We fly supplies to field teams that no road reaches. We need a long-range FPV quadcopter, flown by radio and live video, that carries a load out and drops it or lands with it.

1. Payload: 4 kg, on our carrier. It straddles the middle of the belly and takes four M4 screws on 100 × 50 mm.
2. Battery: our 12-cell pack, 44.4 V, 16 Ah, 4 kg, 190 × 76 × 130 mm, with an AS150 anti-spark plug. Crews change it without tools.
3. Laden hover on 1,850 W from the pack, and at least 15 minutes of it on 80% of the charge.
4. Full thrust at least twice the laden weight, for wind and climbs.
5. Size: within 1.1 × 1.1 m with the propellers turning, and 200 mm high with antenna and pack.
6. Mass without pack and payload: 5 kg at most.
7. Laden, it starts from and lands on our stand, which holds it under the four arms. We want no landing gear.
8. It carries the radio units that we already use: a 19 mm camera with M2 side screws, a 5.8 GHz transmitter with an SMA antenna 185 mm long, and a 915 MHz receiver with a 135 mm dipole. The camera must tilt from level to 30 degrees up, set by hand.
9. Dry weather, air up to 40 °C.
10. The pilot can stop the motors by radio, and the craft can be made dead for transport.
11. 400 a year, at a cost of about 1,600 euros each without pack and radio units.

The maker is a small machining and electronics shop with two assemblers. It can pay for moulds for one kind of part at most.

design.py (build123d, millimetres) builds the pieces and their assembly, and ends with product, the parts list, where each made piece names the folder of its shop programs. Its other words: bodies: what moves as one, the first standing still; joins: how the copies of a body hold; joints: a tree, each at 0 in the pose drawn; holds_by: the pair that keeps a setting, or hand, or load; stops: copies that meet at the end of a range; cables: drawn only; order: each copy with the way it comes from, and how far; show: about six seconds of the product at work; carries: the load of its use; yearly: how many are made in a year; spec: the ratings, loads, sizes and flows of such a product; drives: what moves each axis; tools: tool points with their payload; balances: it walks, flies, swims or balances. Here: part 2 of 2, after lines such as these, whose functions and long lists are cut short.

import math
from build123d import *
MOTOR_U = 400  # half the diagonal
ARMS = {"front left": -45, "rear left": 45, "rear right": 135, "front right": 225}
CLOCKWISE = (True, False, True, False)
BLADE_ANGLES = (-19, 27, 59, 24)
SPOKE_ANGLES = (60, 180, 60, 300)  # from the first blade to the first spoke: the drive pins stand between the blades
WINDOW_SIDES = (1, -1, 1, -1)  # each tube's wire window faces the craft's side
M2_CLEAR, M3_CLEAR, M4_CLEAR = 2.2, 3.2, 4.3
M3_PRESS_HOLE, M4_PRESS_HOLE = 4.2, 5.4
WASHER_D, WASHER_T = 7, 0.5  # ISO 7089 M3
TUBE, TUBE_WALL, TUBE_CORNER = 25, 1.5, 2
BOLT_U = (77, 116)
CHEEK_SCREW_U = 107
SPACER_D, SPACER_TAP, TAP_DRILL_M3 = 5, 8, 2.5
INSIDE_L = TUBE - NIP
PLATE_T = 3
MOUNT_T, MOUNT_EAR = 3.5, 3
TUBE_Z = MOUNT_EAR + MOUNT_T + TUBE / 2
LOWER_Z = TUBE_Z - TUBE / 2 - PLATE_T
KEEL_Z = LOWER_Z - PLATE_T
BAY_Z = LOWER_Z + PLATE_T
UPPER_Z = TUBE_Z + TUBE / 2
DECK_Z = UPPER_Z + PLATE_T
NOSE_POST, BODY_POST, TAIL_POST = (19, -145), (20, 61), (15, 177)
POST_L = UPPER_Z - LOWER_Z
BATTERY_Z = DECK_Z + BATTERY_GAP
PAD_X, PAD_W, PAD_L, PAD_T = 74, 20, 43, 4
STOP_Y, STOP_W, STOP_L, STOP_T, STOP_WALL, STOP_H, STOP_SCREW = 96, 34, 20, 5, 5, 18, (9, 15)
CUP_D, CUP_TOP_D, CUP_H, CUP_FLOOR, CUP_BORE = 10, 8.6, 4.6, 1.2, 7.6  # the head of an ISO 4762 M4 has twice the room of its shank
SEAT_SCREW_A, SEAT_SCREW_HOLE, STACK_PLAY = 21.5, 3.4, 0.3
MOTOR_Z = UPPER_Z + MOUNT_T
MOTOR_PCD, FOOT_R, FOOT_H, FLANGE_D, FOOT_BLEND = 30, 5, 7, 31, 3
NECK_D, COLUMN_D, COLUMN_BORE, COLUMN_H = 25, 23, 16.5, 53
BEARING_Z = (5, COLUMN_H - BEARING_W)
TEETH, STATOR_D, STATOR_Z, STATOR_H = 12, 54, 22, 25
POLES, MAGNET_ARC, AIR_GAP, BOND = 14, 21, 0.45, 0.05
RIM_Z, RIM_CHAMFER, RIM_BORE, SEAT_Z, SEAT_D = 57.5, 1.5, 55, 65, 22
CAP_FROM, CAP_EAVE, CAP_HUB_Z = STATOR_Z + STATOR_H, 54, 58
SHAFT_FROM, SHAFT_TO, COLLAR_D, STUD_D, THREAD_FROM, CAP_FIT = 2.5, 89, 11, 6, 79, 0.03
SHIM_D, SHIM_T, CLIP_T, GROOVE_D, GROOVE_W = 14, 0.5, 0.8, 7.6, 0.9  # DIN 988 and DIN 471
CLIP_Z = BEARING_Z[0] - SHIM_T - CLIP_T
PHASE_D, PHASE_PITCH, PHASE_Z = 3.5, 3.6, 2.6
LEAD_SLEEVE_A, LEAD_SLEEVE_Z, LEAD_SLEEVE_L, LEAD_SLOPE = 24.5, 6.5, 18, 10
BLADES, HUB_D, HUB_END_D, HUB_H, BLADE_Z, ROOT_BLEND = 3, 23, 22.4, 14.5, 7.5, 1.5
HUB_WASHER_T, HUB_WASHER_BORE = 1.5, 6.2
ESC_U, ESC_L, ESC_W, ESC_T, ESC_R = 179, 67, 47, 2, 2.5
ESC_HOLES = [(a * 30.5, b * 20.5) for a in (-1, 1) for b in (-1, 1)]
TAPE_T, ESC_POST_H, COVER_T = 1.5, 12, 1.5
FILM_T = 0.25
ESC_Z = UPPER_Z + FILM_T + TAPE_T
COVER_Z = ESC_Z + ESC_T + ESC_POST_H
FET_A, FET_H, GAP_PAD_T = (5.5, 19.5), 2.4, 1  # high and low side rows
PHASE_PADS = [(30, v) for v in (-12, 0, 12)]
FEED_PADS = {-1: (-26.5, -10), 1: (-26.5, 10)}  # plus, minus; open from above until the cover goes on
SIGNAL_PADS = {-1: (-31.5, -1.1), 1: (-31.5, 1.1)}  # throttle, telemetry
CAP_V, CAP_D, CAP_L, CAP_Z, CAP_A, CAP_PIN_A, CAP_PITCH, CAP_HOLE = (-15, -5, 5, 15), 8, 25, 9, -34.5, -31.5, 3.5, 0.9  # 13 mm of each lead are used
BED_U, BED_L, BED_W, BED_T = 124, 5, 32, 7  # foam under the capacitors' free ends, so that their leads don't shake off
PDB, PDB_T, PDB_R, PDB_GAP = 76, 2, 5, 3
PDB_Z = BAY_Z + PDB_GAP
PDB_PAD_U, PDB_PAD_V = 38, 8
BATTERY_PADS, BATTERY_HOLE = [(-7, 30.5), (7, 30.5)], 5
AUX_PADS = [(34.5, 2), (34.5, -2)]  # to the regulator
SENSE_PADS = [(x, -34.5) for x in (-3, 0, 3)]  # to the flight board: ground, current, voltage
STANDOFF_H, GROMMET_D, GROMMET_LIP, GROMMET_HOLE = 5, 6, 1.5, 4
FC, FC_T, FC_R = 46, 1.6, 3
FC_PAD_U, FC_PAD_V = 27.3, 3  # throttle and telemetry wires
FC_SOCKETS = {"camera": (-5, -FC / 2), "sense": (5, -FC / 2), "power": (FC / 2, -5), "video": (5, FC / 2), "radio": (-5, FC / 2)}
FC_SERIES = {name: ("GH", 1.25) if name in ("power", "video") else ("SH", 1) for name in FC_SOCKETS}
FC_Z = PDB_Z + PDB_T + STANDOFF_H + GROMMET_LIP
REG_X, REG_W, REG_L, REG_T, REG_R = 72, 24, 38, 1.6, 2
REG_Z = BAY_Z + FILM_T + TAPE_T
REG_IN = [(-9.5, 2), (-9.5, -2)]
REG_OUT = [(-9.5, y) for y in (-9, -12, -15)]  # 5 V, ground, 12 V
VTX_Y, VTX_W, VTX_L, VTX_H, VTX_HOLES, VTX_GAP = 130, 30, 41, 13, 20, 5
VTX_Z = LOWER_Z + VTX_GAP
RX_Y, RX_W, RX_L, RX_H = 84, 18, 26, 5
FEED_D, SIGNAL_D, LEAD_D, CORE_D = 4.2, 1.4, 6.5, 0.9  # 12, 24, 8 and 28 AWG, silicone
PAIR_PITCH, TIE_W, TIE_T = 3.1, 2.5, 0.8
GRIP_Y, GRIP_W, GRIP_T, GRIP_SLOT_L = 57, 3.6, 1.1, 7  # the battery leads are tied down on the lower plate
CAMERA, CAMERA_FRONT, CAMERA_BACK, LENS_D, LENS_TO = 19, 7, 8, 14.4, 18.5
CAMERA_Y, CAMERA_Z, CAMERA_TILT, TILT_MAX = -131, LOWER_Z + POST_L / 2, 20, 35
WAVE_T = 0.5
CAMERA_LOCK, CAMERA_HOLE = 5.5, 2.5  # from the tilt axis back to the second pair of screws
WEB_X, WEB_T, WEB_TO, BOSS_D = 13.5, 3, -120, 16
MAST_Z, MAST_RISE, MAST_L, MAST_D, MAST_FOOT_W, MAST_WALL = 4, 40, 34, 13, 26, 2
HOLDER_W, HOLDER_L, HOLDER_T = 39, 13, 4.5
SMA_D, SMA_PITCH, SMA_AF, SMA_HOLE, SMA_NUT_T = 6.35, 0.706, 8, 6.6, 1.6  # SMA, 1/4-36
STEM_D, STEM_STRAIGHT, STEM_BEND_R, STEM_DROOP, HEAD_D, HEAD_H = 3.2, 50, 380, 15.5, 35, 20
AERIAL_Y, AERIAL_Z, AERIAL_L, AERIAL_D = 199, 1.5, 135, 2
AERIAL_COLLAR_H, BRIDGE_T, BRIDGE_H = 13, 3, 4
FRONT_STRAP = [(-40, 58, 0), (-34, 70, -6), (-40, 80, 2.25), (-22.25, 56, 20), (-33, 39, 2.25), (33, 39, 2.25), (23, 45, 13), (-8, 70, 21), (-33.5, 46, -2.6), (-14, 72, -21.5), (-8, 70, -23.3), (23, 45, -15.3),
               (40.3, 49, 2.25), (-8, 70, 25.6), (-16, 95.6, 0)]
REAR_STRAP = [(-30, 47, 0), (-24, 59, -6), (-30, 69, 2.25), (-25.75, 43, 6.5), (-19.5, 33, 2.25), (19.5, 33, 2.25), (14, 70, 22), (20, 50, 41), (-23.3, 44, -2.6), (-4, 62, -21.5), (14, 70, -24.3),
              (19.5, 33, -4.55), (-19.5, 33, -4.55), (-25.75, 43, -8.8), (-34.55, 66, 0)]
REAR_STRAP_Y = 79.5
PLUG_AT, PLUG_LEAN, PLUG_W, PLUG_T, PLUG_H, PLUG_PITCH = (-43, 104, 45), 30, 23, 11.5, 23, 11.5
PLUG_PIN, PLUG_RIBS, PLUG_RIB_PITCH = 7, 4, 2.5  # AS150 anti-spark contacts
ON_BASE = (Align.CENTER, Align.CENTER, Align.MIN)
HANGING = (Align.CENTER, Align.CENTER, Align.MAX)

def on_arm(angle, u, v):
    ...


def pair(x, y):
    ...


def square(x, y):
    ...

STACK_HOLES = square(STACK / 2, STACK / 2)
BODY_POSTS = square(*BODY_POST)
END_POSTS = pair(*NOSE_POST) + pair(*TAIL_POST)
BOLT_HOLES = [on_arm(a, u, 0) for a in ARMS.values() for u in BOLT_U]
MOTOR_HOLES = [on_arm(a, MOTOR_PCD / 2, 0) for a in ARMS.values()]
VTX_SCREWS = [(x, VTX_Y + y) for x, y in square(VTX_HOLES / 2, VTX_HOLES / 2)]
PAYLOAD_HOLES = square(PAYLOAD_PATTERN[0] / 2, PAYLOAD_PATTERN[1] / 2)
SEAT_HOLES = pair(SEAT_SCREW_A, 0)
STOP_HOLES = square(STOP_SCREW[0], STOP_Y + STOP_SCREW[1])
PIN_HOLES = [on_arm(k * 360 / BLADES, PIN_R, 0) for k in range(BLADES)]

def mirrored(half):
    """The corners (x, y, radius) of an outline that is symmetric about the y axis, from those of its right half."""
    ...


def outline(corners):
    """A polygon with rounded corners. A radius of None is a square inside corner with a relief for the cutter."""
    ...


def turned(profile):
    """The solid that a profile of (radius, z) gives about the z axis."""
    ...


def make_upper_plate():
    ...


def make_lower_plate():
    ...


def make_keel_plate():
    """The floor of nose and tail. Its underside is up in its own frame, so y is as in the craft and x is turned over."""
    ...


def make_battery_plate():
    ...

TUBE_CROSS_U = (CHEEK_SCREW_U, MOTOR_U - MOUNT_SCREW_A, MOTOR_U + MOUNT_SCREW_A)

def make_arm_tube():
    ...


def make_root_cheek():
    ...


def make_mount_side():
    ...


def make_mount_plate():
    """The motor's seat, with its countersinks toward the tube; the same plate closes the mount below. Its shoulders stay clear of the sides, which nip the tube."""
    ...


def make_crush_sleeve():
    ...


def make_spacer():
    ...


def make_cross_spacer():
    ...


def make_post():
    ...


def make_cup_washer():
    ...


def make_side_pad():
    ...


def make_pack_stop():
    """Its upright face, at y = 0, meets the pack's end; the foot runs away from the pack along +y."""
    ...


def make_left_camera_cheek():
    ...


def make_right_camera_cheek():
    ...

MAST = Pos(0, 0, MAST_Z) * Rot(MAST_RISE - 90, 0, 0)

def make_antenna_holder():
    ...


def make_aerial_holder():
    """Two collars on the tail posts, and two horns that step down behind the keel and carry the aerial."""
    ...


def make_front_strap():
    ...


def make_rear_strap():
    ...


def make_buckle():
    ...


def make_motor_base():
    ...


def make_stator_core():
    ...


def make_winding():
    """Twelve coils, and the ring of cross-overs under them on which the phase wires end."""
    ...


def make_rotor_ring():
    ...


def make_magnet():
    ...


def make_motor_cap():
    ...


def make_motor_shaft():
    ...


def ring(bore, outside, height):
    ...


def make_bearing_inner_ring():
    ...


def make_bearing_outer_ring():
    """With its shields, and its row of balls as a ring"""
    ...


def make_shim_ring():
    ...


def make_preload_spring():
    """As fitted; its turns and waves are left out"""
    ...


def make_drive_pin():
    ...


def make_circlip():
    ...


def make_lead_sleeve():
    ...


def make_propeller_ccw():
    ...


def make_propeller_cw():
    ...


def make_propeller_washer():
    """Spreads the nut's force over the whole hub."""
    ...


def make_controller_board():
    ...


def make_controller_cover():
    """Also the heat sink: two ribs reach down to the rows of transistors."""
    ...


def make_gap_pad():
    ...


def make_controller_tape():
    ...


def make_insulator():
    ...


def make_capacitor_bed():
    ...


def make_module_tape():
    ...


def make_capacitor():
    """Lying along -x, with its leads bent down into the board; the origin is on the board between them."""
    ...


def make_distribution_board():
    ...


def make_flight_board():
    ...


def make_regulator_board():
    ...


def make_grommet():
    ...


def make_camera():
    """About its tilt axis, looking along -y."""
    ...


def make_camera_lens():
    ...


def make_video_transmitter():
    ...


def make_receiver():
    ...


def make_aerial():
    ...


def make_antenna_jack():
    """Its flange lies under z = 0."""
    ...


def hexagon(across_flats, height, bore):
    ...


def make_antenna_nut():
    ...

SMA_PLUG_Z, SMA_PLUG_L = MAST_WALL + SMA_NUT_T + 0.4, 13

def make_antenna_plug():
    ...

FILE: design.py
def make_video_antenna():
    """Boot, semi-rigid stem and fluted radome, from the top of its plug."""
    with BuildPart() as antenna:
        with BuildLine(Plane.YZ) as stem:
            Line((0, 0), (0, STEM_STRAIGHT))
            bend = JernArc((0, STEM_STRAIGHT), (0, 1), STEM_BEND_R, -STEM_DROOP)
        with BuildSketch():
            Circle(STEM_D / 2)
        sweep(path=stem.wire())
        Cone(3.2, 2, 22, align=ON_BASE)
        droop = math.radians(STEM_DROOP)
        head = Plane((0, STEM_BEND_R * (1 - math.cos(droop)), STEM_STRAIGHT + STEM_BEND_R * math.sin(droop)), x_dir=(1, 0, 0), z_dir=(0, math.sin(droop), math.cos(droop)))
        with Locations(head):
            Cone(HEAD_D / 2, HEAD_D / 2 - 1.5, HEAD_H, align=ON_BASE)
            Cone(3, 6, 6, align=HANGING)
            with PolarLocations(HEAD_D / 2 + 5.5, 8):
                Cylinder(7.5, HEAD_H, align=ON_BASE, mode=Mode.SUBTRACT)
    return antenna.part


def make_battery_plug():
    with BuildPart() as plug:
        with BuildSketch() as body:
            Rectangle(PLUG_W, PLUG_T)
            chamfer(body.vertices().group_by(Axis.X)[0], 3)
        extrude(amount=PLUG_H)
        with BuildSketch(Plane.XY.offset(PLUG_H)) as mouth:
            Rectangle(PLUG_W - 2, PLUG_T - 2)
            chamfer(mouth.vertices().group_by(Axis.X)[0], 2.4)
            with Locations(*pair(PLUG_PITCH / 2, 0)):
                Circle(PLUG_PIN / 2, mode=Mode.SUBTRACT)
        extrude(amount=-PLUG_H / 2, mode=Mode.SUBTRACT)
        with Locations(*[(0, side * PLUG_T / 2, (k + 1) * PLUG_RIB_PITCH) for side in (-1, 1) for k in range(PLUG_RIBS)]):
            Box(PLUG_W - 7, 1, PLUG_RIB_PITCH / 2, mode=Mode.SUBTRACT)  # grip
    return plug.part


# ================================================================ standard parts
def screw(d, length, head, socket, socket_depth):
    """head: the (radius, z) points of its head, from the shank outward."""
    top = head[-1][1]
    blank = turned([(0, -length), (0.38 * d, -length), (d / 2, -length + 0.12 * d), *head, (0, top)])
    with BuildPart() as part:
        add(blank)
        with BuildSketch(Plane.XY.offset(top)):
            RegularPolygon(socket / 2, 6, major_radius=False)
        extrude(amount=-socket_depth, mode=Mode.SUBTRACT)
    return part.part


def cap_screw(d, length):
    r = {2: 1.9, 3: 2.75, 4: 3.5}[d]
    return screw(d, length, [(d / 2, 0), (r, 0), (r, 0.9 * d), (r - 0.1 * d, d)], {2: 1.5, 3: 2.5, 4: 3}[d], 0.55 * d)


def button_screw(length):
    return screw(3, length, [(1.5, 0), (2.85, 0), (2.85, 0.25), (2.6, 0.7), (2, 1.3), (1.3, 1.65)], 2, 1.1)


def sunk_screw(d, length):
    return screw(d, length, [(d / 2, -0.62 * d), (1.12 * d, 0)], {2: 1.3, 3: 2, 4: 2.5}[d], 0.4 * d)


def lock_nut(d, across_flats, metal, height):
    body = hexagon(across_flats, metal, d)
    with BuildPart() as nut:
        add(body)
        with Locations((0, 0, metal)):
            Cone(0.47 * across_flats, 0.4 * across_flats, height - metal, align=ON_BASE)
        Hole(d / 2)
    return nut.part


def press_nut(d, shank, outside, height):
    return turned([(d / 2, -0.9), (shank / 2, -0.9), (shank / 2, 0), (outside / 2, 0), (outside / 2, height), (d / 2, height)])


def cable_tie(bundle, width, thickness, head_z):
    """Drawn tight round a section in the yz plane, with its tail cut off."""
    with BuildPart() as tie:
        with BuildSketch(Plane.YZ):
            add(bundle)
            offset(amount=thickness)
            with Locations((0, head_z + math.copysign(1.5 * thickness, head_z))):
                RectangleRounded(1.4 * width, 3 * thickness, thickness / 2)
            add(bundle, mode=Mode.SUBTRACT)
        extrude(amount=width / 2, both=True)
    return tie.part


def make_wire_tie():
    bundle = outline(mirrored([(FEED_D / 2, -FEED_D / 2, FEED_D / 2 - 0.1), (FEED_D / 2, 1, 2), (SIGNAL_D / 2, PAIR_PITCH + SIGNAL_D / 2, SIGNAL_D / 2)]))
    return cable_tie(bundle, TIE_W, TIE_T, -FEED_D / 2)


def make_lead_tie():
    bundle = outline(mirrored([(LEAD_D, -PLATE_T, 0), (LEAD_D, LEAD_D, LEAD_D / 2)]))
    return cable_tie(bundle, GRIP_W, GRIP_T, LEAD_D)


def make_wave_washer():
    return ring(M2_CLEAR, 5, WAVE_T)


def make_arm_bolt():
    return cap_screw(4, 35)


def make_arm_nut():
    return press_nut(4, M4_PRESS_HOLE, 7.9, 2)


def make_deck_nut():
    return press_nut(3, M3_PRESS_HOLE, 6.3, 1.5)


def make_payload_nut():
    return make_arm_nut()


def make_seat_nut():
    return make_deck_nut()


def make_seat_screw():
    return button_screw(35)


def make_mount_screw():
    return cap_screw(3, 8)


def make_mount_washer():
    return ring(M3_CLEAR, WASHER_D, WASHER_T)


def make_body_screw():
    return button_screw(8)


def make_holder_screw():
    return button_screw(12)


def make_keel_screw():
    return sunk_screw(3, 8)


def make_long_sunk_screw():
    return sunk_screw(3, 12)


def make_stack_screw():
    return sunk_screw(3, 25)


def make_motor_screw():
    return sunk_screw(4, 10)


def make_transmitter_screw():
    return sunk_screw(2, 12)


def make_camera_screw():
    return cap_screw(2, 10)


def make_controller_screw():
    return screw(2, 5, [(1, 0), (2, 0), (2, 0.7), (1.2, 1.6)], 1.3, 0.9)


def make_propeller_nut():
    return lock_nut(6, 10, 5.2, 7)


def make_stack_nut():
    return lock_nut(3, 5.5, 2.4, 4)


def make_stack_standoff():
    return hexagon(5.5, STANDOFF_H, 3)


def make_controller_post():
    return hexagon(4, ESC_POST_H, 2)


def make_plate_spacer():
    return ring(M3_CLEAR, 6, PDB_GAP)


def make_transmitter_spacer():
    return ring(M2_CLEAR, 4, VTX_GAP)


# ================================================================ places
FLIP = Rot(180, 0, 0)
ARM_AT = [Rot(0, 0, a) for a in ARMS.values()]
MOTOR_AT = [arm * Pos(MOTOR_U, 0, MOTOR_Z) for arm in ARM_AT]
TUBE_AT = [arm * Pos(0, 0, TUBE_Z) * Rot(90 - 90 * side, 0, 0) for arm, side in zip(ARM_AT, WINDOW_SIDES)]
BELL_AT = [motor * Rot(0, 0, blade + spoke - a) for motor, blade, spoke, a in zip(MOTOR_AT, BLADE_ANGLES, SPOKE_ANGLES, ARMS.values())]
LEAD_SLEEVE_AT = Pos(LEAD_SLEEVE_A, 0, LEAD_SLEEVE_Z) * Rot(0, LEAD_SLOPE, 0)
FLOOR_DROP = TUBE + 2 * MOUNT_T  # from the motor's face to the underside of its mount
PROP_AT = [motor * Pos(0, 0, SEAT_Z) * Rot(0, 0, blade - a) for motor, blade, a in zip(MOTOR_AT, BLADE_ANGLES, ARMS.values())]
ESC_AT = [arm * Pos(ESC_U, 0, ESC_Z) for arm in ARM_AT]
CAMERA_AT = Pos(0, CAMERA_Y, CAMERA_Z) * Rot(-CAMERA_TILT, 0, 0)
HOLDER_AT = Pos(0, TAIL_POST[1], DECK_Z)
JACK_AT = HOLDER_AT * MAST * Pos(0, 0, MAST_L - MAST_WALL)
PLUG_PLACE = Pos(*PLUG_AT) * Rot(-PLUG_LEAN, 0, 0)
REAR_STRAP_AT = Pos(0, REAR_STRAP_Y, 0) * Rot(0, 0, 180)
SIDES = (-1, 1)
# Along each flank of an arm, (u, v, z): a supply wire and a signal wire, tied together at three of their points
ESC_TOP = ESC_Z + ESC_T
FEED_WAY = [(PDB_PAD_U, PDB_PAD_V, PDB_Z + PDB_T), (41.5, 10, 20), (50, 15, 23.8), (64, 20, 23.5), (90, 22, 21), (113, 23.5, 22.5), (128, 24, 28.5), (135, 19, 34.3),
            (143.5, FEED_PADS[1][1] + 0.7, ESC_TOP + 2.2), (ESC_U + FEED_PADS[1][0], FEED_PADS[1][1], ESC_TOP + 2.2)]
SIGNAL_WAY = [(FC_PAD_U, FC_PAD_V, FC_Z + FC_T), (30, 4.5, 25), (38, 8.5, 27.5), (50, 15, 27.2), (64, 20, 26.6), (90, 22.5, 24), (112.5, 24, 25.5), (126.5, 22.6, 30.8), (133, 13, 36.5),
              (141.5, 2.5, 36.3), (ESC_U + SIGNAL_PADS[1][0], SIGNAL_PADS[1][1], ESC_TOP + 0.7)]
TIED_AT = (4, 5, 6)


def tie_place(k, side):
    before, here, after, signal = (Vector(u, side * v, z) for u, v, z in (*FEED_WAY[k - 1:k + 2], SIGNAL_WAY[k + 1]))
    along = ((here - before).normalized() + (after - here).normalized()).normalized()
    return Location(Plane(here, x_dir=along, z_dir=along.cross(signal - here).cross(along)))


def flank(u, side, out=0):
    """On a flank of the tube, with z pointing away from it."""
    return Pos(u, side * (TUBE / 2 + out), TUBE_Z) * Rot(-90 * side, 0, 0)


def copies(piece, places):
    return [place * piece for place in places]


def at(points, z, turn=Rot()):
    return [Pos(x, y, z) * turn for x, y in points]


def each(bases, places):
    return [base * place for base in bases for place in places]


if __name__ == "__main__":
    assembly = Compound(children=[
        Pos(0, 0, LOWER_Z) * make_lower_plate(),  # Lower plate-1
        Pos(0, 0, UPPER_Z) * make_upper_plate(),  # Upper plate-1
        Pos(0, 0, LOWER_Z) * Rot(0, 180, 0) * make_keel_plate(),  # Keel plate-1
        Pos(0, 0, BATTERY_Z) * make_battery_plate(),  # Battery plate-1
        *copies(make_arm_nut(), at(BOLT_HOLES, LOWER_Z, FLIP)),  # Arm nut
        *copies(make_payload_nut(), at(PAYLOAD_HOLES, BAY_Z)),  # Payload nut
        *copies(make_cup_washer(), at(BOLT_HOLES, DECK_Z)),  # Cup washer
        *copies(make_arm_bolt(), at(BOLT_HOLES, DECK_Z + CUP_FLOOR)),  # Arm bolt
        *copies(make_crush_sleeve(), each(TUBE_AT, [Pos(u, 0, -TUBE / 2) for u in BOLT_U])),  # Crush sleeve
        *copies(make_cross_spacer(), each(TUBE_AT, [Pos(u, -TUBE / 2, 0) * Rot(-90, 0, 0) for u in TUBE_CROSS_U])),  # Cross spacer
        *copies(make_spacer(), at(BODY_POSTS, BAY_Z)),  # Spacer
        *copies(make_post(), at(END_POSTS, LOWER_Z)),  # Post
        *copies(make_keel_screw(), at(END_POSTS, KEEL_Z, FLIP)),  # Keel screw
        *copies(make_long_sunk_screw(), at(BODY_POSTS, KEEL_Z, FLIP) + at(STACK_HOLES, BATTERY_Z + PLATE_T)),  # Long sunk screw
        *copies(make_body_screw(), each(ARM_AT, [flank(CHEEK_SCREW_U, s, PLATE_T) for s in SIDES]) + at(BODY_POSTS + pair(*NOSE_POST), DECK_Z)),  # Body screw
        *copies(make_deck_nut(), at(STACK_HOLES + STOP_HOLES, UPPER_Z, FLIP)),  # Deck nut
        *copies(make_plate_spacer(), at(STACK_HOLES, BAY_Z) + at(STACK_HOLES, DECK_Z)),  # Plate spacer
        *copies(make_side_pad(), at(pair(PAD_X, 0), DECK_Z)),  # Side pad
        *copies(make_pack_stop(), [Rot(0, 0, a) * Pos(0, STOP_Y, DECK_Z) for a in (0, 180)]),  # Pack stop
        Pos(0, 0, 0) * make_front_strap(),  # Front strap-1
        REAR_STRAP_AT * make_rear_strap(),  # Rear strap-1
        *copies(make_buckle(), [Pos(FRONT_STRAP[2][0], 0, FRONT_STRAP[2][1]), REAR_STRAP_AT * Pos(REAR_STRAP[2][0], 0, REAR_STRAP[2][1])]),  # Buckle
        *copies(make_arm_tube(), TUBE_AT),  # Arm tube
        *copies(make_root_cheek(), each(ARM_AT, [flank(0, s) for s in SIDES])),  # Root cheek
        *copies(make_mount_side(), each(ARM_AT, [flank(MOTOR_U, s) for s in SIDES])),  # Mount side
        *copies(make_mount_plate(), each(MOTOR_AT, [FLIP, Pos(0, 0, -FLOOR_DROP)])),  # Mount plate
        *copies(make_seat_nut(), each(MOTOR_AT, at(SEAT_HOLES, 0))),  # Seat nut
        *copies(make_seat_screw(), each(MOTOR_AT, at(SEAT_HOLES, -FLOOR_DROP - WASHER_T, FLIP))),  # Seat screw
        *copies(make_mount_washer(), each(ARM_AT, [flank(u, s, PLATE_T) for u in TUBE_CROSS_U[1:] for s in SIDES]) + at(pair(*TAIL_POST), DECK_Z + HOLDER_T) + each(MOTOR_AT, at(SEAT_HOLES, -FLOOR_DROP, FLIP)) + at(STOP_HOLES, DECK_Z + STOP_T)),  # Mount washer
        *copies(make_mount_screw(), each(ARM_AT, [flank(u, s, PLATE_T + WASHER_T) for u in TUBE_CROSS_U[1:] for s in SIDES])),  # Mount screw
        *copies(make_motor_screw(), each(MOTOR_AT, at(MOTOR_HOLES, -MOUNT_T, FLIP))),  # Motor screw
        *copies(make_motor_base(), MOTOR_AT),  # Motor base
        *copies(make_stator_core(), each(MOTOR_AT, [Pos(0, 0, STATOR_Z)])),  # Stator core
        *copies(make_winding(), each(MOTOR_AT, [Pos(0, 0, STATOR_Z)])),  # Winding
        *copies(make_lead_sleeve(), each(MOTOR_AT, [LEAD_SLEEVE_AT])),  # Lead sleeve
        *copies(make_bearing_outer_ring(), each(MOTOR_AT, [Pos(0, 0, z) for z in BEARING_Z])),  # Bearing outer ring
        *copies(make_bearing_inner_ring(), each(MOTOR_AT, [Pos(0, 0, z) for z in BEARING_Z])),  # Bearing inner ring
        *copies(make_motor_shaft(), BELL_AT),  # Motor shaft
        *copies(make_motor_cap(), BELL_AT),  # Motor cap
        *copies(make_drive_pin(), each(BELL_AT, at(PIN_HOLES, CAP_HUB_Z))),  # Drive pin
        *copies(make_preload_spring(), each(BELL_AT, [Pos(0, 0, COLUMN_H)])),  # Preload spring
        *copies(make_rotor_ring(), BELL_AT),  # Rotor ring
        *copies(make_magnet(), each(BELL_AT, [Pos(0, 0, STATOR_Z) * Rot(0, 0, k * 360 / POLES - MAGNET_ARC / 2) for k in range(POLES)])),  # Magnet
        *copies(make_shim_ring(), each(BELL_AT, [Pos(0, 0, CLIP_Z + CLIP_T)])),  # Shim ring
        *copies(make_circlip(), each(BELL_AT, [Pos(0, 0, CLIP_Z)])),  # Circlip
        *copies(make_propeller_cw(), PROP_AT[0::2]),  # Propeller CW
        *copies(make_propeller_ccw(), PROP_AT[1::2]),  # Propeller CCW
        *copies(make_propeller_washer(), each(PROP_AT, [Pos(0, 0, HUB_H)])),  # Propeller washer
        *copies(make_propeller_nut(), each(PROP_AT, [Pos(0, 0, HUB_H + HUB_WASHER_T)])),  # Propeller nut
        *copies(make_insulator(), each(ARM_AT, [Pos(ESC_U, 0, UPPER_Z)]) + [Pos(REG_X, 0, BAY_Z) * Rot(0, 0, 90)]),  # Insulator
        *copies(make_capacitor_bed(), each(ARM_AT, [Pos(BED_U, 0, DECK_Z)])),  # Capacitor bed
        *copies(make_controller_tape(), each(ESC_AT, [Pos(2, 0, -TAPE_T)])),  # Controller tape
        *copies(make_controller_board(), ESC_AT),  # Controller board
        *copies(make_capacitor(), each(ESC_AT, [Pos(CAP_PIN_A, v, ESC_T) for v in CAP_V])),  # Capacitor
        *copies(make_controller_post(), each(ESC_AT, at(ESC_HOLES, ESC_T))),  # Controller post
        *copies(make_gap_pad(), each(ESC_AT, [Pos(a, 0, ESC_T + FET_H) for a in FET_A])),  # Gap pad
        *copies(make_controller_cover(), each(ESC_AT, [Pos(0, 0, COVER_Z - ESC_Z)])),  # Controller cover
        *copies(make_controller_screw(), each(ESC_AT, at(ESC_HOLES, 0, FLIP) + at(ESC_HOLES, COVER_Z + COVER_T - ESC_Z))),  # Controller screw
        *copies(make_stack_screw(), at(STACK_HOLES, KEEL_Z, FLIP)),  # Stack screw
        Pos(0, 0, PDB_Z) * make_distribution_board(),  # Distribution board-1
        *copies(make_stack_standoff(), at(STACK_HOLES, PDB_Z + PDB_T)),  # Stack standoff
        *copies(make_grommet(), at(STACK_HOLES, FC_Z)),  # Grommet
        Pos(0, 0, FC_Z) * make_flight_board(),  # Flight board-1
        *copies(make_stack_nut(), at(STACK_HOLES, FC_Z + FC_T + GROMMET_LIP)),  # Stack nut
        *copies(make_module_tape(), [Pos(REG_X + 2, 0, BAY_Z + FILM_T), Pos(0, RX_Y, LOWER_Z)]),  # Module tape
        Pos(REG_X, 0, REG_Z) * make_regulator_board(),  # Regulator board-1
        Pos(0, RX_Y, LOWER_Z + TAPE_T) * make_receiver(),  # Receiver-1
        *copies(make_transmitter_spacer(), at(VTX_SCREWS, LOWER_Z)),  # Transmitter spacer
        *copies(make_transmitter_screw(), at(VTX_SCREWS, KEEL_Z, FLIP)),  # Transmitter screw
        Pos(0, VTX_Y, VTX_Z) * make_video_transmitter(),  # Video transmitter-1
        Pos(*NOSE_POST, CAMERA_Z) * make_left_camera_cheek(),  # Left camera cheek-1
        Pos(-NOSE_POST[0], NOSE_POST[1], CAMERA_Z) * make_right_camera_cheek(),  # Right camera cheek-1
        CAMERA_AT * make_camera(),  # Camera-1
        CAMERA_AT * Pos(0, 1.5 - LENS_TO, 0) * Rot(90, 0, 0) * make_camera_lens(),  # Camera lens-1
        *copies(make_wave_washer(), [CAMERA_AT * Pos(s * (WEB_X + WEB_T), y) * Rot(0, 90 * s, 0) for s in SIDES for y in (0, CAMERA_LOCK)]),  # Wave washer
        *copies(make_camera_screw(), [CAMERA_AT * Pos(s * (WEB_X + WEB_T + WAVE_T), y) * Rot(0, 90 * s, 0) for s in SIDES for y in (0, CAMERA_LOCK)]),  # Camera screw
        Pos(0, TAIL_POST[1], LOWER_Z) * make_aerial_holder(),  # Aerial holder-1
        Pos(0, AERIAL_Y, LOWER_Z + AERIAL_Z) * make_aerial(),  # Aerial-1
        HOLDER_AT * make_antenna_holder(),  # Antenna holder-1
        *copies(make_holder_screw(), at(pair(*TAIL_POST), DECK_Z + HOLDER_T + WASHER_T) + at(STOP_HOLES, DECK_Z + STOP_T + WASHER_T)),  # Holder screw
        JACK_AT * make_antenna_jack(),  # Antenna jack-1
        JACK_AT * Pos(0, 0, MAST_WALL) * make_antenna_nut(),  # Antenna nut-1
        JACK_AT * Pos(0, 0, SMA_PLUG_Z) * make_antenna_plug(),  # Antenna plug-1
        JACK_AT * Pos(0, 0, SMA_PLUG_Z + SMA_PLUG_L) * make_video_antenna(),  # Video antenna-1
        PLUG_PLACE * make_battery_plug(),  # Battery plug-1
        Pos(0, GRIP_Y, BAY_Z) * Rot(0, 0, 90) * make_lead_tie(),  # Lead tie-1
        *copies(make_wire_tie(), each(ARM_AT, [tie_place(k, s) for s in SIDES for k in TIED_AT])),  # Wire tie
    ])


# ================================================================ product
CARBON = {"material": "phenolic laminate", "finish": "#38383a plastic"}
BLACK_NYLON = {"material": "PA12", "finish": "#303032 plastic"}


def tapped(d, pitch, start, end, male=False):
    return {"male": male, "d": d, "pitch": pitch, "from": list(start), "to": list(end)}


def pillar_threads(length):
    return [tapped(3, 0.5, (0, 0, 0), (0, 0, SPACER_TAP)), tapped(3, 0.5, (0, 0, length), (0, 0, length - SPACER_TAP))]


CAMERA_UNIT = "low-light FPV camera, 19 mm, M12 lens, 5 to 24 V 1.5 W"
ANTENNA_UNIT = "video antenna 5.8 GHz, circular polarised, SMA plug"
PIECES = {
    "Lower plate": {"folder": "lower_plate", **CARBON},
    "Upper plate": {"folder": "upper_plate", **CARBON},
    "Keel plate": {"folder": "keel_plate", **CARBON},
    "Battery plate": {"folder": "battery_plate", **CARBON},
    "Arm tube": {"folder": "arm_tube", **CARBON},
    "Root cheek": {"folder": "root_cheek", **CARBON},
    "Mount side": {"folder": "mount_side", **CARBON},
    "Mount plate": {"folder": "mount_plate", **CARBON},
    "Crush sleeve": {"folder": "crush_sleeve", "material": "aluminium 6061-T6", "finish": "#303034 anodised aluminium"},
    "Spacer": {"folder": "spacer", "material": "aluminium 6061-T6", "finish": "#303034 anodised aluminium", "threads": pillar_threads(TUBE)},
    "Cross spacer": {"folder": "cross_spacer", "material": "aluminium 6061-T6", "finish": "#303034 anodised aluminium", "threads": pillar_threads(INSIDE_L)},
    "Post": {"folder": "post", "material": "aluminium 6061-T6", "finish": "#303034 anodised aluminium", "threads": pillar_threads(POST_L)},
    "Cup washer": {"folder": "cup_washer", "material": "aluminium 6061-T6", "finish": "#e8541a anodised aluminium"},
    "Side pad": {"folder": "side_pad", "material": "foam", "finish": "#404042 foam"},
    "Pack stop": {"folder": "pack_stop", **BLACK_NYLON},
    "Front strap": {"folder": "front_strap", "material": "fabric", "finish": "#2c2c2e fabric"},
    "Rear strap": {"folder": "rear_strap", "material": "fabric", "finish": "#2c2c2e fabric"},
    "Left camera cheek": {"folder": "left_camera_cheek", **BLACK_NYLON},
    "Right camera cheek": {"folder": "right_camera_cheek", **BLACK_NYLON},
    "Antenna holder": {"folder": "antenna_holder", **BLACK_NYLON},
    "Aerial holder": {"folder": "aerial_holder", **BLACK_NYLON},
    "Motor base": {"folder": "motor_base", "material": "aluminium 6061-T6", "finish": "#d8283a anodised aluminium", "threads": [tapped(4, 0.7, (x, y, 0), (x, y, FOOT_H)) for x, y in MOTOR_HOLES]},
    "Motor cap": {"folder": "motor_cap", "material": "aluminium 6061-T6", "finish": "#d8283a anodised aluminium"},
    "Rotor ring": {"folder": "rotor_ring", "material": "mild steel S235", "finish": "#343436 paint"},
    "Motor shaft": {"folder": "motor_shaft", "material": "stainless steel 420", "finish": "stainless steel", "threads": [tapped(6, 1, (0, 0, THREAD_FROM), (0, 0, SHAFT_TO), True)]},
    "Propeller CW": {"folder": "propeller_cw", "material": "PA6-GF30", "finish": "#3c3c3e plastic"},
    "Propeller CCW": {"folder": "propeller_ccw", "material": "PA6-GF30", "finish": "#3c3c3e plastic"},
    "Propeller washer": {"folder": "propeller_washer", "material": "aluminium 6061-T6", "finish": "#3c3c3e anodised aluminium"},

    "Controller board": {"folder": "controller_board", "material": "FR4", "finish": "black plastic"},
    "Controller cover": {"folder": "controller_cover", "material": "aluminium 6061-T6", "finish": "#4a4c54 anodised aluminium"},
    "Controller tape": {"folder": "controller_tape", "material": "foam", "finish": "dark grey foam"},
    "Module tape": {"folder": "module_tape", "material": "foam", "finish": "dark grey foam"},
    "Insulator": {"folder": "insulator", "material": "PET", "finish": "#38383a plastic"},
    "Capacitor bed": {"folder": "capacitor_bed", "material": "foam", "finish": "#38383a foam"},
    "Gap pad": {"folder": "gap_pad", "material": "silicone", "finish": "dark grey rubber"},
    "Distribution board": {"folder": "distribution_board", "material": "FR4", "finish": "black plastic"},
    "Flight board": {"folder": "flight_board", "material": "FR4", "finish": "black plastic"},
    "Regulator board": {"folder": "regulator_board", "material": "FR4", "finish": "black plastic"},
    "Stator core": {"bought": "motor stator stack 54 x 25, 12 teeth, bonded 0.2 mm laminations, epoxy coated", "material": "electrical steel", "finish": "#2f4a3c paint", "grams": 216},
    "Winding": {"bought": "motor winding of enamelled copper wire, 220 C, three phases, 5 turns a tooth, 200 rpm/V, 50 V 40 A", "material": "copper", "finish": "#7c4420 paint", "grams": 88},
    "Magnet": {"bought": "neodymium arc magnet N42SH, 25 x 10.5 x 1.5", "material": "neodymium", "finish": "nickel", "grams": 2.9},
    "Bearing outer ring": {"bought": "BEARING 698"},
    "Bearing inner ring": {"bought": "BEARING 698"},
    "Shim ring": {"bought": "shim ring 8 x 14 x 0.5, steel, DIN 988", "material": "steel strip, cold rolled", "finish": "steel", "grams": 0.4},
    "Preload spring": {"bought": "crest-to-crest wave spring 8.2 x 11, three turns of 0.25 flat wire, 2.5 waves a turn, 2.1 high free, 25 N at 1.0, solid at 0.75", "material": "spring steel", "finish": "blackened spring steel", "grams": 0.25, "flexible": True},
    "Drive pin": {"bought": "ISO2338 3x12"},
    "Circlip": {"bought": "shaft circlip DIN 471 8 x 0.8, groove 7.6 x 0.9", "material": "spring steel", "finish": "blackened spring steel", "grams": 0.24, "flexible": True},
    "Lead sleeve": {"bought": "heat-shrink sleeve 12 x 18, adhesive lined", "material": "polyolefin rubber", "finish": "#e0483c rubber", "grams": 0.3},
    "Capacitor": {"bought": "electrolytic capacitor 220 uF 63 V, low ESR, 8 x 25", "material": "aluminium", "finish": "#2c7a6c plastic", "grams": 2},
    "Buckle": {"bought": "welded wire strap buckle, 20 mm", "material": "stainless steel 304", "finish": "stainless steel", "grams": 2.4},
    "Camera": {"bought": CAMERA_UNIT, "material": "aluminium", "finish": "#505054 paint", "grams": 8.5, "threads": [tapped(2, 0.4, (s * CAMERA / 2, y, 0), (s * (CAMERA / 2 - 4), y, 0)) for s in SIDES for y in (0, CAMERA_LOCK)]},
    "Camera lens": {"bought": CAMERA_UNIT, "material": "glass", "finish": "#8088b0 plastic", "grams": 0.5},
    "Video transmitter": {"bought": "video transmitter 5.8 GHz 2.5 W with heat sink, 12 V 1 A, MMCX", "material": "aluminium", "finish": "#505054 anodised aluminium", "grams": 24, "threads": [tapped(2, 0.4, (x, y, 0), (x, y, 5)) for x, y in square(VTX_HOLES / 2, VTX_HOLES / 2)]},
    "Receiver": {"bought": "radio receiver 915 MHz, sleeved, 5 V 0.1 A", "material": "FR4", "finish": "black plastic", "grams": 3},
    "Aerial": {"bought": "T dipole aerial 915 MHz", "material": "PVC", "finish": "black plastic", "grams": 3},
    "Antenna jack": {"bought": "SMA bulkhead jack for RG178", "material": "brass", "finish": "gold", "grams": 3, "threads": [tapped(SMA_D, SMA_PITCH, (0, 0, 0), (0, 0, 9.5), True)]},
    "Antenna nut": {"bought": "SMA panel nut 1/4-36", "material": "brass", "finish": "gold", "grams": 0.3, "threads": [tapped(SMA_D, SMA_PITCH, (0, 0, 0), (0, 0, SMA_NUT_T))]},
    "Antenna plug": {"bought": ANTENNA_UNIT, "material": "brass", "finish": "gold", "grams": 3, "threads": [tapped(SMA_D, SMA_PITCH, (0, 0, 0), (0, 0, 5.5))]},
    "Video antenna": {"bought": ANTENNA_UNIT, "material": "PC", "finish": "#303032 plastic", "grams": 13},
    "Battery plug": {"bought": "anti-spark battery plug AS150, two poles keyed together, male, 7 mm contacts, 5.6 ohm pre-charge tip on plus, 150 A steady, 250 A peak", "material": "PA6", "finish": "#f4b21c plastic", "grams": 12},
    "Grommet": {"bought": "damping grommet M3 for a 4 mm hole", "material": "silicone", "finish": "blue rubber", "grams": 0.1},
    "Wire tie": {"bought": "cable tie 2.5 x 100, nylon, 80 N", "material": "pa66", "finish": "black plastic", "grams": 0.1, "flexible": True},
    "Lead tie": {"bought": "cable tie 3.6 x 140, nylon, 180 N", "material": "pa66", "finish": "black plastic", "grams": 0.3, "flexible": True},
    "Wave washer": {"bought": "DIN137 M2"},
    # Every screw in a metal thread without a lock nut is set with medium thread lock, which has no join of its own
    "Arm bolt": {"bought": "ISO4762 M4x35", "finish": "blackened steel"},
    "Arm nut": {"bought": "CLINCH M4"},  # all press nuts are the knurled kind for laminates, and their screws draw them against the plate
    "Deck nut": {"bought": "CLINCH M3"},
    "Payload nut": {"bought": "CLINCH M4"},
    "Seat nut": {"bought": "CLINCH M3", "finish": "blackened steel"},
    "Seat screw": {"bought": "ISO7380 M3x35", "finish": "blackened steel"},
    "Mount screw": {"bought": "ISO4762 M3x8", "finish": "blackened steel"},
    "Mount washer": {"bought": "ISO7089 M3"},
    "Body screw": {"bought": "ISO7380 M3x8", "finish": "stainless steel"},
    "Holder screw": {"bought": "ISO7380 M3x12", "finish": "stainless steel"},
    "Keel screw": {"bought": "ISO10642 M3x8", "finish": "blackened steel"},
    "Long sunk screw": {"bought": "ISO10642 M3x12", "finish": "blackened steel"},
    "Stack screw": {"bought": "ISO10642 M3x25", "finish": "blackened steel"},
    "Motor screw": {"bought": "ISO10642 M4x10", "finish": "blackened steel"},
    "Transmitter screw": {"bought": "ISO10642 M2x12", "finish": "blackened steel"},
    "Camera screw": {"bought": "ISO4762 M2x10", "finish": "stainless steel"},
    "Controller screw": {"bought": "ISO7045 M2x5", "finish": "blackened steel"},
    "Propeller nut": {"bought": "ISO7040 M6"},
    "Stack nut": {"bought": "ISO10511 M3"},
    "Stack standoff": {"bought": "brass pillar M3 x 5, threaded through", "material": "brass", "finish": "brass", "grams": 0.8, "threads": [tapped(3, 0.5, (0, 0, 0), (0, 0, STANDOFF_H))]},
    "Controller post": {"bought": "hexagon standoff M2 x 12, female-female, 4 across flats, brass", "material": "brass", "finish": "brass", "grams": 1.1, "threads": [tapped(2, 0.4, (0, 0, z), (0, 0, ESC_POST_H / 2)) for z in (0, ESC_POST_H)]},
    "Plate spacer": {"bought": "round spacer M3 x 3, bore 3.2, outside 6, aluminium", "material": "aluminium", "finish": "#303034 anodised aluminium", "grams": 0.16},
    "Transmitter spacer": {"bought": "round spacer M2 x 5, bore 2.2, outside 4, nylon", "material": "PA6", "finish": "black plastic", "grams": 0.05},
}


def named(piece, *numbers):
    return [f"{piece}-{n}" for n in numbers]


def block(piece, k, count):
    """The k-th run of count copies."""
    return named(piece, *range(k * count + 1, (k + 1) * count + 1))


def put(names, way=(0, 0, 1), travel=40):
    return {"put": names, "from": list(way), "travel": travel}


def group(name, first, *steps):
    return {"group": name, "steps": [{"put": first}, *steps]}


def point(place, x=0, y=0, z=0):
    return (place * Pos(x, y, z)).position


def lead(d, colour, points, place=Pos(), first=None, last=None, start_on="frame"):
    """A wire through these points; first and last give its heading at the ends."""
    spots = [point(place, *p) for p in points]
    legs = [(b - a).normalized() for a, b in zip(spots, spots[1:])]
    ways = [legs[0], *((a + b).normalized() for a, b in zip(legs, legs[1:])), legs[-1]]
    for end, way in ((0, first), (-1, last)):
        if way:
            ways[end] = (point(place, *way) - place.position).normalized()
    bodies = [start_on] + ["frame"] * (len(spots) - 1)
    return {"d": d, "finish": f"{colour} rubber", "through": [[b, [round(c, 2) for c in p], [round(c, 3) for c in w]] for b, p, w in zip(bodies, spots, ways)]}


UP, DOWN = (0, 0, 1), (0, 0, -1)
RED, YELLOW, BLACK = "#e03a3a", "#ecd22a", "#202024"
PROPELLERS = ["Propeller CW-1", "Propeller CCW-1", "Propeller CW-2", "Propeller CCW-2"]
ROTORS = [f"{name} rotor" for name in ARMS]
bodies, joins, cables, sub_assemblies = {"frame": ["Lower plate-1"], "camera": ["Camera-1", "Camera lens-1", *block("Camera screw", 0, 4), *block("Wave washer", 0, 4)]}, [], [], []
cover_screws = []

for k, (angle, arm, window) in enumerate(zip(ARMS.values(), ARM_AT, WINDOW_SIDES)):
    n = k + 1
    base, shaft, cap, can = (f"{piece}-{n}" for piece in ("Motor base", "Motor shaft", "Motor cap", "Rotor ring"))
    outer, inner, magnets = block("Bearing outer ring", k, 2), block("Bearing inner ring", k, 2), block("Magnet", k, POLES)
    pins, sleeves, spacers, seat_nuts = block("Drive pin", k, BLADES), block("Crush sleeve", k, 2), block("Cross spacer", k, 3), block("Seat nut", k, 2)
    seat, floor = block("Mount plate", k, 2)
    bodies[ROTORS[k]] = [shaft, cap, can, *magnets, *pins, *inner, f"Preload spring-{n}", f"Shim ring-{n}", f"Circlip-{n}", PROPELLERS[k], f"Propeller washer-{n}", f"Propeller nut-{n}"]
    joins += [[r, base, "press"] for r in outer] + [[p, cap, "press"] for p in pins] + [[m, can, "glue"] for m in magnets]
    joins += [[insert, f"Arm tube-{n}", "glue"] for insert in sleeves + spacers] + [[nut, seat, "press"] for nut in seat_nuts]
    joins += [[f"Stator core-{n}", base, "glue"], [f"Winding-{n}", f"Stator core-{n}", "tie"], [shaft, cap, "press"], [can, cap, "glue"]]
    joins += [[c, f"Controller board-{n}", "solder"] for c in block("Capacitor", k, 4)] + [[p, f"Controller cover-{n}", "glue"] for p in block("Gap pad", k, 2)]
    joins += [[f"Controller tape-{n}", f"{piece}-{n}", "glue"] for piece in ("Controller board", "Insulator")]
    joins += [[f"Insulator-{n}", f"Arm tube-{n}", "glue"], [f"Capacitor bed-{n}", "Upper plate-1", "glue"]]

    outward, flanks = (*on_arm(angle, 1, 0), 0), [(*on_arm(angle, 0, s), 0) for s in SIDES]
    cheeks, cheek_screws, sides = block("Root cheek", k, 2), block("Body screw", k, 2), block("Mount side", k, 2)
    washers, screws, esc_screws = block("Mount washer", k, 4), block("Mount screw", k, 4), block("Controller screw", k, 8)
    seat_washers = named("Mount washer", 19 + 2 * k, 20 + 2 * k)
    cover_screws += esc_screws[4:]
    sub_assemblies += [
        group(f"bell {n}", [cap], put(pins, UP, 10), put([shaft], DOWN, 45), put([can], DOWN, 15), put(magnets, DOWN), put([f"Preload spring-{n}"], DOWN, 55)),
        group(f"seat {n}", [seat], put(seat_nuts, UP, 5)),
        group(f"stator {n}", [f"Stator core-{n}"], {"put": [f"Winding-{n}"], "in_place": "wound"}),
        group(f"motor {n}", [base], put([outer[0], inner[0]], DOWN, 15), put([outer[1], inner[1]], UP, 10), put([f"@stator {n}"]),
              put([f"@bell {n}"], UP, 60), put([f"Shim ring-{n}"], DOWN, 10), put([f"Circlip-{n}"], DOWN, 10),
              put([f"@seat {n}"], DOWN, 10), put(block("Motor screw", k, 4), DOWN, 15), put([f"Lead sleeve-{n}"], outward, 25)),
        group(f"arm {n}", [f"Arm tube-{n}"], put(sleeves, (0, 0, window), 30), put(spacers, flanks[window > 0], 30),
              put([f"@motor {n}"], UP, 15), put([floor], DOWN, 15), put(seat_washers, DOWN, 5), put(block("Seat screw", k, 2), DOWN, 40),
              *(put(names, flanks[s], 15) for s in (0, 1) for names in ([sides[s]], washers[s::2], screws[s::2], [cheeks[s]], [cheek_screws[s]]))),
        group(f"cover {n}", [f"Controller cover-{n}"], put(block("Gap pad", k, 2), DOWN, 10)),
        group(f"controller {n}", [f"Controller board-{n}"], put(block("Capacitor", k, 4), UP, 15), put(block("Controller post", k, 4), UP, 20), put(esc_screws[:4], DOWN, 10),
              put([f"Controller tape-{n}"], DOWN, 10)),
    ]

    # Phase wires: down from the winding, through the sleeve, into the open tube, round the seat screws, out of its window and back onto the controller
    sleeved = [(p.X, p.Z) for p in (point(LEAD_SLEEVE_AT, x) for x in (-0.5, 2, LEAD_SLEEVE_L - 2, LEAD_SLEEVE_L + 0.5))]
    for lane, reach, wide in ((1, 0, 20), (0, 3, 17.5), (-1, 7, 16)):
        v, z, pad_v = lane * window * PHASE_PITCH, TUBE_Z + lane * (PHASE_PITCH + 0.1), lane * PHASE_PADS[-1][1]
        aside, low = v - window * PHASE_PITCH * (lane < 1), -21.7
        at_motor = [(MOTOR_U + a, v, MOTOR_Z + h) for a, h in ((16.4, 17), (18.3, 10.6), *sleeved, (51.8, -1.1), (55, -9.3), (51.5, -18.1), (43, low))]
        at_motor += [(MOTOR_U + a, w, MOTOR_Z + low) for a, w in ((SEAT_SCREW_A + 4, aside), (0, aside), (-SEAT_SCREW_A - 4, aside), (-50, v))]
        at_window = [(u, window * w, h) for u, w, h in ((280, -2 + 4 * lane, z), (240, -6, z), (211, -6, z), (203, -2.7, z), (200, 5, z), (203, 12.7, z), (211, 16.5, z),
                     (220 + reach, wide + 1, z + 6 - lane), (224 + reach, (wide + pad_v) / 2 + 3 - 4 * lane + 2 * abs(lane), 34 - lane), (220 + reach / 2, pad_v + 3, ESC_TOP + 2.4), (212, pad_v, ESC_TOP + 1.8), (ESC_U + PHASE_PADS[0][0], pad_v, ESC_TOP + 1.8))]
        cables.append(lead(PHASE_D, RED, at_motor + at_window, arm, DOWN))

    # Supply and signal wires: plus and throttle on one side of the arm, minus and telemetry on the other
    for s in SIDES:
        cables.append(lead(FEED_D, RED if s < 0 else BLACK, [(u, s * v, z) for u, v, z in FEED_WAY], arm, UP))
        cables.append(lead(SIGNAL_D, YELLOW, [(u, s * v, z) for u, v, z in SIGNAL_WAY], arm, UP))

PDB_TOP, REG_TOP, SOCKET_Z = PDB_Z + PDB_T, REG_Z + REG_T, FC_Z + FC_T + 1.5
plug_axis = tuple(point(PLUG_PLACE, z=1) - PLUG_PLACE.position)
for colour, (x, y), s, way in zip((RED, BLACK), BATTERY_PADS, SIDES, ([(-8, 70, 13), (-20, 79, 16), (-35, 86, 20), (-45, 94, 29)], [(-1, 72, 14), (-13, 84, 17), (-27, 91, 22), (-35, 97, 32)])):
    tied = (s * LEAD_D / 2, GRIP_Y, BAY_Z + LEAD_D / 2)
    cables.append(lead(LEAD_D, colour, [(x, y, PDB_TOP + LEAD_D / 2), (0.9 * x, 38, PDB_TOP + LEAD_D / 2), tied, *way, tuple(point(PLUG_PLACE, s * PLUG_PITCH / 2))], first=(0, 1, 0), last=plug_axis))
for colour, (x, y), (a, b) in zip((RED, BLACK), AUX_PADS, REG_IN):
    cables.append(lead(1.6, colour, [(x, y, PDB_TOP), (x + 6, y, 17.5), (REG_X + a - 7, b, 16.5), (REG_X + a, b, REG_TOP)], first=UP, last=DOWN))
for pin, (colour, (a, b)) in enumerate(zip((RED, BLACK, YELLOW), REG_OUT)):
    y = FC_SOCKETS["power"][1] + (1 - pin) * FC_SERIES["power"][1]
    cables.append(lead(CORE_D, colour, [(REG_X + a, b, REG_TOP), (REG_X + a - 7, b + 0.5, 17.5), (40, y - 1, SOCKET_Z), (FC / 2, y, SOCKET_Z)], first=UP, last=(-1, 0, 0)))
for pin, (colour, (x, y)) in enumerate(zip((BLACK, YELLOW, YELLOW), SENSE_PADS)):
    to = FC_SOCKETS["sense"][0] + pin - 1
    cables.append(lead(CORE_D, colour, [(x, y, PDB_TOP), (x + 0.5, y + 0.5, 16), (to - 1, y + 4, SOCKET_Z - 0.6), (to, -FC / 2, SOCKET_Z)], first=UP, last=(0, 1, 0)))
camera_way = [(5, -114, 16), (14, -107, 18.5), (18, -99, 24.5), (18, -88, 27), (15, -76, 26.5), (8, -62, 25), (0, -48, 23.5), (-4, -36, 22)]
for pin, colour in enumerate((BLACK, YELLOW, RED)):
    twisted = [(x + 0.7 * math.cos(t := math.radians(120 * (pin + i))), y, z + 0.7 * math.sin(t)) for i, (x, y, z) in enumerate(camera_way)]
    cables.append(lead(CORE_D, colour, [tuple(point(CAMERA_AT, pin - 1, CAMERA_BACK, 3)), *twisted, (FC_SOCKETS["camera"][0] + pin - 1, -FC / 2, SOCKET_Z)], last=(0, 1, 0), start_on="camera"))
for socket, way in (("video", [(7, 36, 24), (12, 60, 24), (13, 90, 19), (11, VTX_Y - VTX_L / 2, VTX_Z + 3)]), ("radio", [(-1, 35, 21.5), (8, 46, 20.5), (12, 56, 15), (9, 64, 9), (6, RX_Y - RX_L / 2, LOWER_Z + 4)])):
    for pin, colour in enumerate((RED, BLACK, YELLOW, YELLOW)):
        cables.append(lead(CORE_D, colour, [(x + (1.5 - pin) * FC_SERIES[socket][1], y, z) for x, y, z in [(*FC_SOCKETS[socket], SOCKET_Z), *way]], first=(0, 1, 0), last=(0, 1, 0)))
cables += [
    lead(1.8, "#b8603c", [(0, VTX_Y + VTX_L / 2, VTX_Z + 3), (0, 157, 17), (0, 158.5, 27), (0, 161, 34), (0, 167, 37), (0, 177, 39), tuple(point(JACK_AT, z=-9))], first=(0, 1, 0)),
    lead(1.2, BLACK, [(0, RX_Y + RX_L / 2, LOWER_Z + 3), (0, 112, LOWER_Z + 2.5), (0, 152, LOWER_Z + 2.5), (0, 179, LOWER_Z + BRIDGE_H + 1), (0, AERIAL_Y - 3.5, LOWER_Z + AERIAL_Z)]),
]

joins += [["Right camera cheek-1", "Post-1", "press"], ["Left camera cheek-1", "Post-2", "press"]]
joins += [[nut, "Lower plate-1", "press"] for nut in block("Arm nut", 0, 8)] + [[nut, "Upper plate-1", "press"] for nut in block("Deck nut", 0, 8)]
joins += [[nut, "Lower plate-1", "glue"] for nut in block("Payload nut", 0, 4)]  # set in epoxy, as no screw holds them while the carrier is off
joins += [[pad_name, "Upper plate-1", "glue"] for pad_name in block("Side pad", 0, 2)]
joins += [["Insulator-5", "Lower plate-1", "glue"], ["Module tape-1", "Insulator-5", "glue"], ["Module tape-1", "Regulator board-1", "glue"], ["Module tape-2", "Keel plate-1", "glue"], ["Module tape-2", "Receiver-1", "glue"]]
joins += [["Aerial holder-1", "Keel plate-1", "glue"], ["Aerial-1", "Aerial holder-1", "glue"], ["Lead tie-1", "Lower plate-1", "tie"]]
joins += [["Front strap-1", "Buckle-1", "tie"], ["Rear strap-1", "Buckle-2", "tie"]]  # wound round the buckle and closed with a box stitch, which has no join of its own
joins += [["Front strap-1", "Battery plate-1", "tie"], ["Rear strap-1", "Upper plate-1", "tie"]]  # closed loops that slide freely until they are drawn round a battery
into_holder = tuple(-c for c in point(JACK_AT, z=1) - JACK_AT.position)
along_mast = tuple(-c for c in into_holder)

order = sub_assemblies + [
    group("flight controller", ["Flight board-1"], put(block("Grommet", 0, 4), UP, 8)),
    group("camera", ["Camera-1", "Camera lens-1"], put(["Right camera cheek-1"], (-1, 0, 0), 15), put(block("Wave washer", 0, 2), (-1, 0, 0), 5), put(block("Camera screw", 0, 2), (-1, 0, 0), 15),
          put(["Left camera cheek-1"], (1, 0, 0), 15), put(block("Wave washer", 1, 2), (1, 0, 0), 5), put(block("Camera screw", 1, 2), (1, 0, 0), 15)),
    group("deck", ["Upper plate-1"], put(block("Deck nut", 0, 8), DOWN, 5), put(block("Plate spacer", 1, 4), UP, 10), put(["Battery plate-1"], UP, 10),
          put(block("Long sunk screw", 1, 4), UP, 15), put(block("Side pad", 0, 2), UP, 10),
          put(block("Pack stop", 0, 2), UP, 10), put(named("Mount washer", *range(27, 31)), UP, 5), put(named("Holder screw", *range(3, 7)), UP, 15)),
    group("antenna mount", ["Antenna holder-1"], put(["Antenna jack-1"], into_holder, 60), put(["Antenna nut-1"], along_mast, 12)),
    {"put": ["Lower plate-1"]},
    put(block("Arm nut", 0, 8), DOWN, 5),
    put(block("Payload nut", 0, 4), UP, 5),
    put(["Keel plate-1"], DOWN, 10),
    put(block("Spacer", 0, 4)),
    put(block("Long sunk screw", 0, 4), DOWN, 15),
    put(block("Post", 0, 4)),
    put(block("Keel screw", 0, 4), DOWN, 15),
    put(block("Stack screw", 0, 4), DOWN, 30),
    put(block("Plate spacer", 0, 4)),
    put(["Distribution board-1"]),
    put(block("Stack standoff", 0, 4)),
    put(["@flight controller"]),
    put(block("Stack nut", 0, 4)),
    put(["Insulator-5"]),
    put(block("Module tape", 0, 2)),
    put(["Regulator board-1", "Receiver-1"]),
    put(block("Transmitter spacer", 0, 4)),
    put(["Video transmitter-1"]),
    put(block("Transmitter screw", 0, 4), DOWN, 15),
    put(["Aerial holder-1"]),
    put(["Aerial-1"]),
    put(["@camera"]),
    *(put([f"@arm {n}"]) for n in range(1, 5)),
    put(["Battery plug-1"], plug_axis),  # soldered to its leads and carried by them
    {"put": ["Lead tie-1"], "in_place": "tied"},
    put(["@deck"], UP, 80),
    put(block("Cup washer", 0, 8), UP, 15),
    put(block("Arm bolt", 0, 8), UP, 45),
    put(named("Body screw", *range(9, 15)), UP, 15),
    put(block("Insulator", 0, 4) + block("Capacitor bed", 0, 4), UP, 15),
    *(put([f"@controller {n}"], UP, 25) for n in range(1, 5)),  # its seven wires are soldered from above while it lies open
    {"put": block("Wire tie", 0, 24), "in_place": "tied"},
    *(put([f"@cover {n}"], UP, 20) for n in range(1, 5)),
    put(cover_screws, UP, 10),
    put(["@antenna mount"], UP, 20),
    put(named("Mount washer", 17, 18), UP, 15),
    put(block("Holder screw", 0, 2), UP, 15),
    put(["Antenna plug-1", "Video antenna-1"], along_mast, 15),
    put(block("Buckle", 0, 2)),  # each buckle is sewn into its strap beforehand
    {"put": ["Front strap-1", "Rear strap-1"], "in_place": "threaded"},
    put(PROPELLERS),
    put(block("Propeller washer", 0, 4), UP, 15),
    put(block("Propeller nut", 0, 4), UP, 15),
]
SPIN = [-1 if clockwise else 1 for clockwise in CLOCKWISE]

product = {
    "name": "19-inch long-range FPV quadcopter",
    "yearly": 400,
    "pieces": PIECES,
    "bodies": bodies,
    "joins": joins,
    "joints": [
        *({"name": rotor, "type": "hinge", "on": "frame", "moves": rotor, "at": list(point(motor, z=COLUMN_H / 2)), "axis": [0, 0, spin]} for rotor, motor, spin in zip(ROTORS, MOTOR_AT, SPIN)),
        # Set with the four camera screws slackened, then clamped; their wave washers follow the creep of the cheeks
        {"name": "camera tilt", "type": "hinge", "on": "frame", "moves": "camera", "at": [0, CAMERA_Y, CAMERA_Z], "axis": [-1, 0, 0], "range": [-CAMERA_TILT, TILT_MAX - CAMERA_TILT], "holds_by": ["Left camera cheek-1", "Camera-1"]},
    ],
    "stops": [{"joint": "camera tilt", "at": tilt - CAMERA_TILT, "between": ["Camera screw-4", "Left camera cheek-1"]} for tilt in (0, TILT_MAX)],
    # 200 rpm/V gives 0.048 N m/A: 31 A rated and 63 A peak in the phases. At 12.5 kg a rotor hovers at 4,010 rpm and 0.86 N m;
    # at 6,400 rpm it takes 2.2 N m (46 A) and lifts 78 N, and the rest of the peak torque speeds it up. Ungoverned, a full pack would drive it past its peak torque, at about 7,500 rpm
    "drives": [{"joint": rotor, "by": [f"Stator core-{k + 1}", f"Rotor ring-{k + 1}"], "rated": 1.5, "peak": 3, "speed": 38400} for k, rotor in enumerate(ROTORS)],
    "tools": [{"on": "Lower plate-1", "at": [0, 0, KEEL_Z], "payload_kg": 4}],
    "balances": True,
    "carries": [{"on": ["Battery plate-1"], "newtons": 40}, {"on": block("Payload nut", 0, 4), "newtons": 40}],
    # Rails:  44.4 V (12 cells, 50.4 V full), 40 A in the hover, 89 A at the drives' rated torque: battery plug (150 A steady, 250 A peak), two 8 AWG leads, distribution board
    #         and its shunts. By these the flight board holds the pack to 180 A; 6,400 rpm takes about 160 A. The motor feeds still lack their fuses.
    #         The plug's resistor tip charges the controllers' capacitors before its main contact closes.
    #         12 V 1 A and 5 V 1 A: regulator board, fed through a 2 A fuse and a 22 AWG pair; three wires to the flight board, which makes 3.3 V for its chips
    #         from this 5 V or from USB, each behind a diode.
    # Motors: each has a 100 A controller on its arm: a 12 AWG pair from the distribution board (45 A at full power), three 14 AWG phase wires
    #         through the tube, and throttle and telemetry wires from the flight board. They have no brake or encoder: back-EMF gives the angle.
    #         By its own shunts each controller holds its phases to 63 A and cuts off a blocked motor; it governs the speed to 6,400 rpm.
    # Others: camera (5 V 0.3 A, video), transmitter (12 V 1 A, video, control), receiver (5 V 0.1 A, serial) and battery sensor (current, voltage) each plug into
    #         the flight board; gyro and barometer sit on it. Coaxial cables join transmitter and receiver to their antennas.
    # Stop:   the radio's arming switch or its failsafe stops all four controllers; pulling the battery plug isolates the craft.
    # The thin wires end at the sockets' mouths, without their keyed JST SH and GH plugs
    "cables": cables,
    "order": order,
    "show": [
        {"move": {"camera tilt": -CAMERA_TILT}, "seconds": 0.7},
        {"move": {rotor: 360 for rotor in ROTORS}, "seconds": 1.3},
        {"move": {**{rotor: 2160 for rotor in ROTORS}, "camera tilt": TILT_MAX - CAMERA_TILT}, "seconds": 2, "steady": True},
        {"move": {**{rotor: 4320 for rotor in ROTORS}, "camera tilt": 0}, "seconds": 2, "steady": True},
    ],
    "spec": {"grams": 4500, "volts": 44.4, "watts": 1770},
}
